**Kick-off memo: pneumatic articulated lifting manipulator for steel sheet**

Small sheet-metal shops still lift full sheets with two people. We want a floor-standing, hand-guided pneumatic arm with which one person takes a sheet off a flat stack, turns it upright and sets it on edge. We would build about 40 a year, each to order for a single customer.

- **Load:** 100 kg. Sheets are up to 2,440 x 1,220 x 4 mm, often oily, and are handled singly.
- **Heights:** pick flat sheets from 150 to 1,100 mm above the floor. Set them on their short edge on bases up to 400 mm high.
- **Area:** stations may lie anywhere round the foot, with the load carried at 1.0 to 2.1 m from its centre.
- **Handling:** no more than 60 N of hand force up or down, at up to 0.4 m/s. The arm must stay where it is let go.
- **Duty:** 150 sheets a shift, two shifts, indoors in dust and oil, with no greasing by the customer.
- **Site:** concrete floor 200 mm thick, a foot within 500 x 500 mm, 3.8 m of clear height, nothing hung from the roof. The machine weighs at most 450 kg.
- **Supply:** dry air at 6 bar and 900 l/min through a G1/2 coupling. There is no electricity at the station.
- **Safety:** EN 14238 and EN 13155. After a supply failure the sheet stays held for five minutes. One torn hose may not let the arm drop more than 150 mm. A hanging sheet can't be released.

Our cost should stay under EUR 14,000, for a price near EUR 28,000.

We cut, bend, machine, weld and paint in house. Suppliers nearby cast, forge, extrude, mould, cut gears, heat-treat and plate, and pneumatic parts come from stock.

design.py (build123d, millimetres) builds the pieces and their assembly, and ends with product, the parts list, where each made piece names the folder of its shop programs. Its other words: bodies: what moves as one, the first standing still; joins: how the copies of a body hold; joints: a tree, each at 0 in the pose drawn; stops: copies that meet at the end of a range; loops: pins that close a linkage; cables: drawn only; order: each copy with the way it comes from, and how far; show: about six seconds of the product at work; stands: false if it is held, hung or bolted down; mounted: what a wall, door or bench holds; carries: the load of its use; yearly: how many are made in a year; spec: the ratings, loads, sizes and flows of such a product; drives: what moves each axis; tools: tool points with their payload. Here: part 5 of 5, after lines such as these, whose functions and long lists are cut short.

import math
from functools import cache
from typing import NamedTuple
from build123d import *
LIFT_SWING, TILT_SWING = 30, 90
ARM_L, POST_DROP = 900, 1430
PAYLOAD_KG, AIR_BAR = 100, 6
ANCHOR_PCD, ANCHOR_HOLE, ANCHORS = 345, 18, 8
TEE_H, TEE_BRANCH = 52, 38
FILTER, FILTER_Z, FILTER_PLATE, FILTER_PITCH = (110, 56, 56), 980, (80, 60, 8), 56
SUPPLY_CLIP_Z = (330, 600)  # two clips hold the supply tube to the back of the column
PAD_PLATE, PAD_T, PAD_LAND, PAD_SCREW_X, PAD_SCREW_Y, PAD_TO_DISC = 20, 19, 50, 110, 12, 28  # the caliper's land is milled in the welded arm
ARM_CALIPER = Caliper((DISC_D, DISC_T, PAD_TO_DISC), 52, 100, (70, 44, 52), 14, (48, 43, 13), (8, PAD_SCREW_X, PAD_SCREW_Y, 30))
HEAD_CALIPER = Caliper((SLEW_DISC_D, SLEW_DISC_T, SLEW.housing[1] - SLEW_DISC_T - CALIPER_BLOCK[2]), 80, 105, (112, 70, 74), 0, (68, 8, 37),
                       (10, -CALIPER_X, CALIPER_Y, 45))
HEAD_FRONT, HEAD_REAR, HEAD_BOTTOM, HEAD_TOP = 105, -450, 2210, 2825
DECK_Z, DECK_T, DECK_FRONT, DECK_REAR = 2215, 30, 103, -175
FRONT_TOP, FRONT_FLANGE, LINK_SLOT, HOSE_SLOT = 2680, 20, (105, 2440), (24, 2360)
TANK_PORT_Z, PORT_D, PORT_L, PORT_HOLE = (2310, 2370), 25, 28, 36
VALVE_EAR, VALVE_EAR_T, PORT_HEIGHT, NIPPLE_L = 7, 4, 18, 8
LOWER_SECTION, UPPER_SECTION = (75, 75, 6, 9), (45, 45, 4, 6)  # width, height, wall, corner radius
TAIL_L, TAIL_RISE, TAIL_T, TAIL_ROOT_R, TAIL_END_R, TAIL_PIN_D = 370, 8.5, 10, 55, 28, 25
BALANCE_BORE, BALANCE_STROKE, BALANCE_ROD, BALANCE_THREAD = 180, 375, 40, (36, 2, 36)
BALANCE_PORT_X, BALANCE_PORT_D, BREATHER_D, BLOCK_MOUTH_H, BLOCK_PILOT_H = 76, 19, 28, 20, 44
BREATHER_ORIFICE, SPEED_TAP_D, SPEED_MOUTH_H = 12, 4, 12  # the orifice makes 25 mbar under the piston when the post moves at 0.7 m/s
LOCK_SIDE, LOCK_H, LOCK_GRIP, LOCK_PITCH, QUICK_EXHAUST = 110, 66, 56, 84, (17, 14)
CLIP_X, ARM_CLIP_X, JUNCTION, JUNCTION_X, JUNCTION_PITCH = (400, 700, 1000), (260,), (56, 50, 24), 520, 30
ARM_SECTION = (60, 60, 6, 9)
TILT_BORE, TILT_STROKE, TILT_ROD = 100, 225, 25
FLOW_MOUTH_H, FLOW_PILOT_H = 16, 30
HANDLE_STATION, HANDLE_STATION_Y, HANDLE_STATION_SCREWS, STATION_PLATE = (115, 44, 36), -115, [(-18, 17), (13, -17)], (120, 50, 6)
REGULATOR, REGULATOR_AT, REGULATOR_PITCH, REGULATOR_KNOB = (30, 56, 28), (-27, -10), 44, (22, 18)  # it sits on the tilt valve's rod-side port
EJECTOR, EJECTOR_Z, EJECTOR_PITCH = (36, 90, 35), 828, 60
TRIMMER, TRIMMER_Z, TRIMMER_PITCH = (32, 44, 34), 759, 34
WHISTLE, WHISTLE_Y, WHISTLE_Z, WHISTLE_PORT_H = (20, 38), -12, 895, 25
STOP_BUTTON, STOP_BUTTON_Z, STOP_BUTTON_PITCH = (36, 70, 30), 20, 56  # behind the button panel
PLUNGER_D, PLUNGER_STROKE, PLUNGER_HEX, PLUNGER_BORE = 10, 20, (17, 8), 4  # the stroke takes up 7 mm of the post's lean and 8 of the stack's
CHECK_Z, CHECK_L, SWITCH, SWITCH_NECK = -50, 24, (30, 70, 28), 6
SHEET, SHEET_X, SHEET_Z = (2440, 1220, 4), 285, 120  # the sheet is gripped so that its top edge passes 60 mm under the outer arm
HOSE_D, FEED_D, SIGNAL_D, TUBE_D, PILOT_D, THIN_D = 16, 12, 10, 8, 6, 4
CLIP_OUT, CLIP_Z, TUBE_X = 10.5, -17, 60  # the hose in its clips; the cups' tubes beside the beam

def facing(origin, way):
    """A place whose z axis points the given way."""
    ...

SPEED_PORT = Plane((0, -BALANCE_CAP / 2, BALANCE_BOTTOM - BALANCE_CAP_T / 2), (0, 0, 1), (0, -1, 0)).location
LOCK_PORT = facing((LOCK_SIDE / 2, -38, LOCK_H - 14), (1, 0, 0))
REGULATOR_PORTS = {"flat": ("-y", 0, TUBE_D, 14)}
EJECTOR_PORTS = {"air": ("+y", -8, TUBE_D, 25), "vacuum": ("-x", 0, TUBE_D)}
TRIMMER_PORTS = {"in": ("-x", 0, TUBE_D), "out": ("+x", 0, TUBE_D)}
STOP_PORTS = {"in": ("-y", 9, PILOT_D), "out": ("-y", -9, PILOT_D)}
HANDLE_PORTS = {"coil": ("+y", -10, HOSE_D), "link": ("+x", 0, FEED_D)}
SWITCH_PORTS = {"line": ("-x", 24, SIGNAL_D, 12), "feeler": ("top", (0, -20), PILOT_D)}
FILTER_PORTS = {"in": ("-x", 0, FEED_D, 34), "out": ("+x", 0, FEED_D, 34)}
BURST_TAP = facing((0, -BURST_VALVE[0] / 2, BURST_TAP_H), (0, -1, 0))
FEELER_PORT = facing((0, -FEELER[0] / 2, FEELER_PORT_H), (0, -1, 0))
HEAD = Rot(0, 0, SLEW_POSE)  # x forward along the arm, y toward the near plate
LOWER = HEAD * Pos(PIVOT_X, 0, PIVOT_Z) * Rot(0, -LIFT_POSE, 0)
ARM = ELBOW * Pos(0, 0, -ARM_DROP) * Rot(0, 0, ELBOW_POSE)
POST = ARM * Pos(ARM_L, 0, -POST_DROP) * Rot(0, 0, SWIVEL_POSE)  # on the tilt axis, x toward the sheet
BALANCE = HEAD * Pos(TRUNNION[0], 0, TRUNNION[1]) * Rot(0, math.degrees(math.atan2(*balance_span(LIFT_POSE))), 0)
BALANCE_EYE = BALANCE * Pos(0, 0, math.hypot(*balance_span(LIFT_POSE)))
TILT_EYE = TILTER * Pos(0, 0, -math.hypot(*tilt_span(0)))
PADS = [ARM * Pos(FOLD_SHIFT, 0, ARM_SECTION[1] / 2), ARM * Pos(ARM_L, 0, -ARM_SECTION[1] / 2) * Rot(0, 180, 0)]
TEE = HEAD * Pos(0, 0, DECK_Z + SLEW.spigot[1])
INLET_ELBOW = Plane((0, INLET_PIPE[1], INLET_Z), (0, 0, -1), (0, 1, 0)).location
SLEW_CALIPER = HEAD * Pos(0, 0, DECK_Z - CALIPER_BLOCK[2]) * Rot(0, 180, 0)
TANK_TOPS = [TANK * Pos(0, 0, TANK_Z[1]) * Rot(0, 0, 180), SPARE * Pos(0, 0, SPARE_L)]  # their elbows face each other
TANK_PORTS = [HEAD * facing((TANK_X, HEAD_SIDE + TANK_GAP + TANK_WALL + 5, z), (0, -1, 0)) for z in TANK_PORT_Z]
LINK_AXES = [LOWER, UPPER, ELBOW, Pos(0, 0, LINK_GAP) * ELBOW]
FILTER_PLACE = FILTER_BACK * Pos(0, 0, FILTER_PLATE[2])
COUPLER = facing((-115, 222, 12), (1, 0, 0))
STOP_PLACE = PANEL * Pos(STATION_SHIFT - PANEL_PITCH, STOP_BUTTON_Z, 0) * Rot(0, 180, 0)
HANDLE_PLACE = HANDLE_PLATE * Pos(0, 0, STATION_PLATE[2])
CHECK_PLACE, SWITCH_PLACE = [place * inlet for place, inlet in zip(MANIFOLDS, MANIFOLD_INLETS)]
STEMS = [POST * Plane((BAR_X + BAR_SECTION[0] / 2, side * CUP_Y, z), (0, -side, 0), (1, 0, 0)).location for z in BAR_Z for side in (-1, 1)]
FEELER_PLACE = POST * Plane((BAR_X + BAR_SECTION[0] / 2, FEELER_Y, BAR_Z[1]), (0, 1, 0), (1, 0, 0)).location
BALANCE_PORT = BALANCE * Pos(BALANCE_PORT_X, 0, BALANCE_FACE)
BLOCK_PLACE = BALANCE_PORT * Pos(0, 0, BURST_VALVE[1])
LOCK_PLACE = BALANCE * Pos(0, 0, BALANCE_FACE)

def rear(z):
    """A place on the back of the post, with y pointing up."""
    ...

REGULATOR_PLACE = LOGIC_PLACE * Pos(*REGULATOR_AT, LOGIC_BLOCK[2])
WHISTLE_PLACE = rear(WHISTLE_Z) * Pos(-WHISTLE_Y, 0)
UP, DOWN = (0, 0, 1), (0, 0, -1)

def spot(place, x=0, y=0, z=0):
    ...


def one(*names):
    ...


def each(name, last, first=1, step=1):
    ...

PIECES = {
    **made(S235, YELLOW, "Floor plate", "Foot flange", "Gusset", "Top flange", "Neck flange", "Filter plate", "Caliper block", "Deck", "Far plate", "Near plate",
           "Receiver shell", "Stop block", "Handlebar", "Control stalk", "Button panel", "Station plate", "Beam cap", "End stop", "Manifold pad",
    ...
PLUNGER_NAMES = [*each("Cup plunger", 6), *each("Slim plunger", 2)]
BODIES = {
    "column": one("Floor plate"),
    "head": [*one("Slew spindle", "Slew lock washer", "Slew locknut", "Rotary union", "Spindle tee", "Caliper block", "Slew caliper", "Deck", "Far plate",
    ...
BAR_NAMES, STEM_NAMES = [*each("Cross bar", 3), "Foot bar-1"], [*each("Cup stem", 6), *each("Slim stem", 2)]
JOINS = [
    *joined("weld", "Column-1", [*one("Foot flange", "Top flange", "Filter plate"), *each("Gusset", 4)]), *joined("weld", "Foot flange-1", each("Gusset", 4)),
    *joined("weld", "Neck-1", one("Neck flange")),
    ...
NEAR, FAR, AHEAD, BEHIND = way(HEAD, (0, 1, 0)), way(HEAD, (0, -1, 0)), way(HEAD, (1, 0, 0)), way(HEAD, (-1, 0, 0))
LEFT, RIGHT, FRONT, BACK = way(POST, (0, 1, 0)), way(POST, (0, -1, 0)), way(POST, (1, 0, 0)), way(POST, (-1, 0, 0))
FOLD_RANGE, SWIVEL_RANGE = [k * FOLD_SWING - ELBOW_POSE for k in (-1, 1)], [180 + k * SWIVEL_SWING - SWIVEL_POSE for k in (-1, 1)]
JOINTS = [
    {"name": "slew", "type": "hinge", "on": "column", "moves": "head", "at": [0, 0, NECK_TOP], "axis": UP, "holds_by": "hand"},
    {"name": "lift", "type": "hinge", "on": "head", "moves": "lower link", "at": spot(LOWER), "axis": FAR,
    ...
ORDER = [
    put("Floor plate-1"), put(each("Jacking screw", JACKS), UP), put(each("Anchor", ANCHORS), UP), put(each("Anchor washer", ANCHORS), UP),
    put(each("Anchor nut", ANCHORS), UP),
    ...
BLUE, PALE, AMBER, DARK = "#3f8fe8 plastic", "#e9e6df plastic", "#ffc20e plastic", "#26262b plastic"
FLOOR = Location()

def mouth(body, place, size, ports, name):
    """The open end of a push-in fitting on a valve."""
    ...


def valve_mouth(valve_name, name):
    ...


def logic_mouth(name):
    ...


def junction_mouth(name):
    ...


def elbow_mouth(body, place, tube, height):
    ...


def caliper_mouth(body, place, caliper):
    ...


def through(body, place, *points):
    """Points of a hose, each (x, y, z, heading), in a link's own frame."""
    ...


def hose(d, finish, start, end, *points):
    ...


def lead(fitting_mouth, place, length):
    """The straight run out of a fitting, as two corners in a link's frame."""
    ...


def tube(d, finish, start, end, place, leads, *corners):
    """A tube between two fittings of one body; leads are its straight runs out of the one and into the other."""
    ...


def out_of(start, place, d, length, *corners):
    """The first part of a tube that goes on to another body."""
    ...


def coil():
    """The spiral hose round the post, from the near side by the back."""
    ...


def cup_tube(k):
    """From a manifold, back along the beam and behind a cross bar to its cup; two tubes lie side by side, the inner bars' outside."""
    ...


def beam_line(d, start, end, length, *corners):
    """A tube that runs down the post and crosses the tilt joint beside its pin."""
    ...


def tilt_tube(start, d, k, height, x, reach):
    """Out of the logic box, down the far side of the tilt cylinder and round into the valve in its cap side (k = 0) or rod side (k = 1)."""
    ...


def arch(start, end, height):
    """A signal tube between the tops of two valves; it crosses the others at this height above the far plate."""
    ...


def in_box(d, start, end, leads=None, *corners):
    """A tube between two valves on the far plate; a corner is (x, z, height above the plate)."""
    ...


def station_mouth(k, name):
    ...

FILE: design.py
def switch_mouth(name):
    return mouth("beam", SWITCH_PLACE * Pos(0, 0, SWITCH_NECK), SWITCH, SWITCH_PORTS, name)


def handle_mouth(name):
    return mouth("post", HANDLE_PLACE, HANDLE_STATION, HANDLE_PORTS, name)


TANK_IN, TANK_OUT = ("head", TANK_PORTS[0] * Pos(0, 0, PORT_L + 30)), ("head", TANK_PORTS[1] * Pos(0, 0, PORT_L + 20))
LOCK_IN = ("balance barrel", LOCK_PLACE * LOCK_PORT * Pos(0, 0, QUICK_EXHAUST[1] + NIPPLE_L))
BLOCK_PILOT = ("balance barrel", BLOCK_PLACE * facing((0, -14 - NIPPLE_L, BLOCK_PILOT_H), (0, -1, 0)))
LINK_CLIP_Y, ARM_CLIP_Y = [-section[0] / 2 - CLIP_OUT for section in (LOWER_SECTION, ARM_SECTION)]
# Supply: plant air, 6 bar and 900 l/min, by the coupler and the service unit to the rotary union, and up the slew spindle to the tee. From there
#   stored air: through the non-return valve into the two receivers, of 7 and 10 litres, and the manifold, for both cylinders, the ejector, the whistle and the buttons;
#   live air: from the tee's branch, ahead of the non-return valve. It holds open the brake valve, and the manifold's shut-off ahead of the three
#   regulators, which bleed all the time. Every button but "lower" works only with it.
# Lift: the selector passes a pilot pressure to the balance regulator, which feeds the cylinder's rod side through the weighing valve, the
#   blocking valve and the burst valve. The safety valve on the cylinder's cap guards the air that is shut in.
#   "Select" is on while the grip valve is latched and the feeler valve touches a sheet; the vacuum has no say in it, so a leak leaves the balance on.
#   Without it, the pilot is the empty regulator's 1.9 bar, and the reset valve ties the weighing valve's memory to that pressure.
#   With it, the pilot is the memory, so every grip starts at 1.9 bar and adds no lift, however the last sheet left the cups.
# Weighing: while "raise" or "lower" is held, the regulator is cut off. Only while the rod lock's own air says "unlocked" does a needle then fill or
#   bleed the cylinder, at 0.15 m/s, so no button changes the pressure behind a shut lock. The memory follows the cylinder and keeps the pressure
#   at which the sheet hung. The loaded regulator limits the filling to 3.7 bar, 110 kg; "landed" ends the bleeding at 1.95 bar.
# Brakes: the brake valve opens the three calipers, and sends the lift's signal through the overspeed valve to the blocking valve. From there it goes
#   through the proving valve, which passes it only while the cylinder is within 0.3 bar of the selector's pilot, and 1 s later through the delay
#   valve to the rod lock. Springs close all five when their signal is lost.
# Runaway: if the lift hose or a pilot tube comes off, the burst valve shuts in the cylinder's port, and the arm dips by 0.1 m.
#   Whatever the cause, at 0.7 m/s up or down the breather's orifice trips the overspeed valve, which shuts blocking valve and rod lock, and stays
#   tripped until the arm is parked and unparked. A lost sheet of 100 kg lets the arm rise 0.2 m at most; it unlocks again at the empty pressure.
# Vacuum: the grip valve feeds the ejector, whose air-saving valve runs it only from -70 to -80 kPa. The check valve on the beam keeps the vacuum in
#   the beam, so no tube across the tilt joint can empty it. Each cup has a fixed restrictor that never shuts, so one open cup keeps the switch off.
#   Short of -60 kPa "raise" is barred and the whistle sounds; the sheet still floats, and is set down at once by hand or by "lower".
#   The gauge at the handle reads the beam through 0.3 mm.
# Release: the set-down valve reads the cylinder and takes its 6 bar from the rod lock's air, so it says "landed" only with the lock open and the
#   cylinder under 1.95 bar. That air feeds the two-hand unit, and the two shrouded buttons, pressed together, unlatch the grip and open the blow-off.
# Failed supply: all brakes close, the regulators are shut off, and the whistle sounds for one second in five. "Lower", held, gives the lift's signal
#   from stored air through the brake valve's OR element, and lets the sheet down on the air that is shut in the cylinder.
#   The receivers have 52 normal litres above 3 bar: 10 for five minutes of whistle, 1 for lowering, and 41 for the ejector, which draws 4.5 with them.
#   With the beam's own 1.6, the sheet is held for five minutes against a leak of 1.2 l/min; the gripper's leak test allows 5 kPa a minute, 0.15 l/min.
# Tilt: the 5/3 valve feeds the cylinder through a check valve in each port. Their pilots are on only while a tilt button is held, so a
#   cut tube or a leaking spool leaves the beam where it is. The tilt regulator holds the rod side to 1 bar: with the rated sheet that asks 5.1 bar
#   of the cap side, less than the 6 that it has, so the beam sinks only as the cap side's needle lets air out, at 22 degrees a second at most.
# The stop button and the parking selector vent the brake signal and the air of all buttons: all five axes lock, release is barred, the vacuum stays on.
# Pale multi-tube, from the brake valve by the junction to the logic valves: 8 mm of stored air, and 3 mm cores for live air, brake, select,
#   raise, lower and landed. Yellow multi-tubes: air to the three stations and their signals back. Blue 10 mm multi-tube: air to the vacuum switch,
#   its signal and the feeler's, the blow-off pilot and the gauge line. A twin tube joins the feeler valve to the switch.
# From the grommet to the first clip the pale multi-tube is 545 long, 45 more than the raised arm needs.
# Each multi-tube is drawn as one hose, and the ties that hold the thin tubes to post and beam are left out
CABLES = [
    hose(FEED_D, BLUE, ("column", COUPLER * Pos(0, 0, 70)), mouth("column", FILTER_PLACE, FILTER, FILTER_PORTS, "in"),
         *through("column", FLOOR, (15, 222, 72, UP), *[(15, 83.5, z + k * 10, UP) for z in SUPPLY_CLIP_Z for k in (-1, 1)], (122, 117, 925, UP))),
    hose(FEED_D, BLUE, mouth("column", FILTER_PLACE, FILTER, FILTER_PORTS, "out"), elbow_mouth("column", INLET_ELBOW, FEED_D, 14),
         *through("column", FLOOR, (-135, 117, 1020, (-1, 0, 1.3)), (-182, 117, 1210, UP), (-115, 135, 1485, (1, 0.1, 1.6)), (-25, 135, 1660, (1, 0, 3)))),
    tube(FEED_D, BLUE, ("head", TEE * Pos(0, 0, TEE_H)), TANK_IN, HEAD, (42, 83)),
    tube(PILOT_D, BLUE, ("head", TEE * facing((0, -1.5 * FEED_D, TEE_BRANCH), (0, -1, 0))), valve_mouth("brake", "live"), HEAD, (40, 30)),
    hose(FEED_D, BLUE, TANK_OUT, valve_mouth("manifold", "in")),
    hose(TUBE_D, BLUE, *[elbow_mouth("head", place, TUBE_D, 14) for place in TANK_TOPS]),
    in_box(PILOT_D, ("manifold", "empty"), ("empty", "in")), in_box(PILOT_D, ("empty", "out"), ("selector", "empty")),
    in_box(PILOT_D, ("manifold", "loaded"), ("loaded", "in")), in_box(PILOT_D, ("loaded", "out"), ("weighing", "fill"), (53, 90)),
    in_box(PILOT_D, ("weighing", "memory"), ("selector", "loaded"), (26, 30), (-174, 2480, 30)),
    in_box(PILOT_D, ("selector", "out"), ("relay", "pilot"), (24, 34)),
    in_box(FEED_D, ("manifold", "relay"), ("relay", "in")), in_box(HOSE_D, ("relay", "out"), ("weighing", "in")),
    in_box(TUBE_D, ("manifold", "line"), ("brake", "line"), (42, 44)),
    in_box(PILOT_D, ("brake", "select"), ("selector", "pilot"), (222, 34)),
    in_box(PILOT_D, ("brake", "raise"), ("weighing", "raise")), in_box(PILOT_D, ("brake", "lower"), ("weighing", "lower")),
    in_box(PILOT_D, ("weighing", "sense"), ("set-down", "sense"), (92, 27)), in_box(PILOT_D, ("set-down", "out"), ("brake", "landed")),
    in_box(THIN_D, ("empty", "reset"), ("weighing", "reset"), (18, 22), (-217, 2430, 75)),
    arch(("brake", "weighing"), ("weighing", "select"), 72), arch(("brake", "manifold"), ("manifold", "live"), 72),
    arch(("brake", "lift"), ("overspeed", "in"), 68), arch(("overspeed", "out"), ("proving", "in"), 96),
    arch(("selector", "setting"), ("proving", "setting"), 66), arch(("proving", "out"), ("delay", "in"), 80),
    arch(("delay", "weighing"), ("weighing", "unlocked"), 72), arch(("delay", "set-down"), ("set-down", "supply"), 62),
    arch(("set-down", "cut"), ("weighing", "landed"), 74),
    hose(HOSE_D, BLUE, valve_mouth("weighing", "out"), elbow_mouth("balance barrel", BLOCK_PLACE, HOSE_D, BLOCK_MOUTH_H),
         *through("head", HEAD, (-112, -69, 2339, (0, 1, -0.6)))),
    hose(PILOT_D, BLUE, valve_mouth("overspeed", "block"), BLOCK_PILOT,
         *out_of(valve_mouth("overspeed", "block"), HEAD, PILOT_D, 26, (-175, -84, 2290), (-215, -84, 2322))),
    hose(PILOT_D, BLUE, valve_mouth("overspeed", "speed"), elbow_mouth("balance barrel", BALANCE * SPEED_PORT, PILOT_D, SPEED_MOUTH_H),
         *out_of(valve_mouth("overspeed", "speed"), HEAD, PILOT_D, 38, (-165, -69, 2272), (-208, -84, 2262), (-208, -104, 2205)),
         *through("balance barrel", BALANCE, (80, -112, -95, (-1, 0, -1)), (0, -112, -220, DOWN))),
    hose(THIN_D, BLUE, valve_mouth("proving", "cylinder"), ("balance barrel", BALANCE_PORT * BURST_TAP * Pos(0, 0, NIPPLE_L)),
         *out_of(valve_mouth("proving", "cylinder"), HEAD, THIN_D, 18, (-200, -92, 2420), (-238, -98, 2320))),
    hose(PILOT_D, BLUE, valve_mouth("delay", "out"), LOCK_IN,
         *out_of(valve_mouth("delay", "out"), HEAD, PILOT_D, 40, (-140, -67, 2390), (-160, -56, 2325), (-205, -46, 2310))),
    tube(PILOT_D, BLUE, valve_mouth("brake", "slew"), caliper_mouth("head", SLEW_CALIPER, HEAD_CALIPER), HEAD, (26, 48),
         (10, -90, 2330), (-30, -92, 2258), (-186, -92, 2258)),
    hose(HOSE_D, PALE, valve_mouth("brake", "hose"), junction_mouth("in"),
         *out_of(valve_mouth("brake", "hose"), HEAD, HOSE_D, 105, (HEAD_FRONT, 0, HOSE_SLOT[1])),
         *through("head", HEAD, (DECK_FRONT, 0, HOSE_SLOT[1], (1, 0, -0.4)), (168, -31, 2335, (1, -1.8, -0.5))),
         *through("lower link", LOWER, (244, -91, -11, (1, 0.5, 1)), *[(x + k * 10, LINK_CLIP_Y, CLIP_Z, (1, 0, 0)) for x in CLIP_X for k in (-1, 1)],
                  (1130, LINK_CLIP_Y, -110, (0, 0, -1)), (1112, LINK_CLIP_Y, -245, (-0.1, 0, -1)), (1175, -35, -350, (1, 0, -0.45))),
         *through("outer arm", ARM, (0, 0, -175, (1, -0.6, 0.1)), (150, -50, -75, (1, 0, 0.9)),
                  *[(x + k * 10, ARM_CLIP_Y, CLIP_Z, (1, 0, 0)) for x in ARM_CLIP_X for k in (-1, 1)])),
    tube(PILOT_D, DARK, junction_mouth("elbow"), caliper_mouth("outer arm", PADS[0] * Pos(0, 0, PAD_T), ARM_CALIPER), ARM, (54, 52), (350, -42, 62)),
    tube(PILOT_D, DARK, junction_mouth("swivel"), caliper_mouth("outer arm", PADS[1] * Pos(0, 0, PAD_T), ARM_CALIPER), ARM, (74, 34), (655, -42, -62)),
    hose(HOSE_D, PALE, junction_mouth("out"), logic_mouth("hose"),
         *through("outer arm", ARM, (645, -42, 75, (1, 0, 1.2)), (790, -30, 155, (1, 0.1, 0.2))),
         *through("post", POST, (-62, -6, POST_DROP + 174, (-1, -0.3, 0)), (-136, -12, POST_DROP + 100, DOWN),
                  (-124, 0, POST_DROP - 50, (0.2, 0, -1)), (*lead(logic_mouth("hose"), POST, 37)[1], DOWN))),
    hose(HOSE_D, AMBER, logic_mouth("coil"), handle_mouth("coil"),
         *through("post", POST, (*lead(logic_mouth("coil"), POST, 39)[1], DOWN), (-14, -50, 870, (0.35, 0, -1)), (12, -54, 775, (-0.2, 0, -1)), *coil(),
                  (-15, -68, 270, (-1, -0.5, -0.3)))),
    tube(FEED_D, AMBER, handle_mouth("link"), station_mouth(0, "handle"), POST, (47, 40)),
    hose(FEED_D, AMBER, station_mouth(0, "link"), station_mouth(1, "link")),
    *[tube(PILOT_D, DARK, station_mouth(1, f"stop {name}"), mouth("post", STOP_PLACE, STOP_BUTTON, STOP_PORTS, name), POST, (26, 63.5)) for name in STOP_PORTS],
    hose(PILOT_D, DARK, logic_mouth("whistle"), ("post", WHISTLE_PLACE * facing((0, WHISTLE[0] / 2 + NIPPLE_L, WHISTLE_PORT_H), (0, 1, 0)))),
    hose(TUBE_D, DARK, logic_mouth("ejector"), mouth("post", rear(EJECTOR_Z), EJECTOR, EJECTOR_PORTS, "air")),
    tube(TUBE_D, BLUE, mouth("post", rear(EJECTOR_Z), EJECTOR, EJECTOR_PORTS, "vacuum"), mouth("post", rear(TRIMMER_Z), TRIMMER, TRIMMER_PORTS, "in"), POST,
         (34, 36)),
    beam_line(TUBE_D, mouth("post", rear(TRIMMER_Z), TRIMMER, TRIMMER_PORTS, "out"), ("beam", CHECK_PLACE * Pos(0, 0, CHECK_L)), 46, (40, -70, 730), (48, -58, 600)),
    beam_line(SIGNAL_D, logic_mouth("sense"), switch_mouth("line"), 72, (-20, 70, 860), (45, 58, 700)),
    tilt_tube(logic_mouth("upright"), TUBE_D, 0, FLOW_MOUTH_H, 10, 78), tilt_tube(logic_mouth("upright pilot"), THIN_D, 0, FLOW_PILOT_H, 10, 88),
    tilt_tube(mouth("post", REGULATOR_PLACE, REGULATOR, REGULATOR_PORTS, "flat"), TUBE_D, 1, FLOW_MOUTH_H, -4, 100),
    tilt_tube(logic_mouth("flat pilot"), THIN_D, 1, FLOW_PILOT_H, 24, 110),

    tube(PILOT_D, BLUE, ("beam", FEELER_PLACE * FEELER_PORT * Pos(0, 0, NIPPLE_L)), switch_mouth("feeler"), POST, (60, 47)),
    *[cup_tube(k) for k in range(len(STEMS))],
]

BALANCE_AREA, TILT_AREA = math.pi / 4 * (BALANCE_BORE ** 2 - BALANCE_ROD ** 2), math.pi / 4 * TILT_BORE ** 2
product = {
    "name": "Column-mounted pneumatic sheet manipulator",
    "yearly": 40,
    "pieces": PIECES,
    "bodies": BODIES,
    "joins": JOINS,
    "joints": JOINTS,
    "loops": [{"between": ["upper link", "elbow"], "at": spot(LINK_AXES[3]), "axis": FAR},
              {"between": ["balance rod", "lower link"], "at": spot(BALANCE_EYE), "axis": FAR},
              {"between": ["tilt rod", "beam"], "at": spot(TILT_EYE), "axis": LEFT}],
    "stops": [*[{"joint": "fold", "at": end, "between": one("Buffer jacket", "Elbow disc")} for end in FOLD_RANGE],
              *[{"joint": "swivel", "at": end, "between": ["Buffer jacket-2", "Swivel disc-1"]} for end in SWIVEL_RANGE],
              {"joint": "tilt", "at": 0, "between": one("Beam", "Stop bolt")},
              *[{"joint": f"plunger {k}", "at": end, "between": list(parts)} for k, parts in enumerate(zip(PLUNGER_NAMES, STEM_NAMES), 1)
                for end in (0, PLUNGER_STROKE)]],
    # Rated at 5 bar, peak at the supply's 6 bar; the tail's lever with the arm level, the crank's with the beam upright.
    # The crank's lever is shortest there, where the load asks 320 N m and speeding up 50; half way the cylinder gives 590.
    # The lift's brake is the rod lock; the tilt's is the pair of check valves that shut the air in at the cylinder's ports.
    "drives": [{"joint": "lift", "by": one("Balance cylinder", "Balance piston"), "rated": round(0.5 * BALANCE_AREA * TAIL_L / 1000, -2),
                "peak": round(AIR_BAR / 10 * BALANCE_AREA * TAIL_L / 1000, -2), "speed": 20, "brake": True},
               {"joint": "tilt", "by": one("Tilt cylinder", "Tilt piston"), "rated": round(0.5 * TILT_AREA * 0.099, -1),
                "peak": round(AIR_BAR / 10 * TILT_AREA * 0.099, -1), "speed": 20, "brake": True}],
    "tools": [{"on": "Beam-1", "at": spot(POST, SHEET_X, 0, SHEET_Z), "payload_kg": PAYLOAD_KG}],
    "cables": CABLES,
    "order": ORDER,
    "show": [{"move": {"lift": 12, "slew": 20}, "seconds": 1},
             {"move": {"tilt": TILT_SWING}, "seconds": 1.3},
             {"move": {"slew": 110, "fold": -95, "swivel": 95}, "seconds": 1.5},
             {"move": {"lift": -28}, "seconds": 1},
             {"move": {"lift": 0, "slew": 0, "fold": 0, "swivel": 0}, "seconds": 1.5},
             {"move": {"tilt": 0}, "seconds": 1.2}],
    "carries": [{"on": each("Vacuum cup", 8), "newtons": round(PAYLOAD_KG * 9.81)}],
    "stands": False,
    "mounted": ["Floor plate-1", *each("Anchor", ANCHORS)],
    "spec": {"grams": 387000, "loads": [{"in": "Receiver shell-1", "bar": AIR_BAR}],
             "flows": [{"of": "air", "bar": AIR_BAR, "in": spot(TANK_IN[1], z=-2), "out": spot(TANK_OUT[1], z=-2), "bore": 8}]},
}
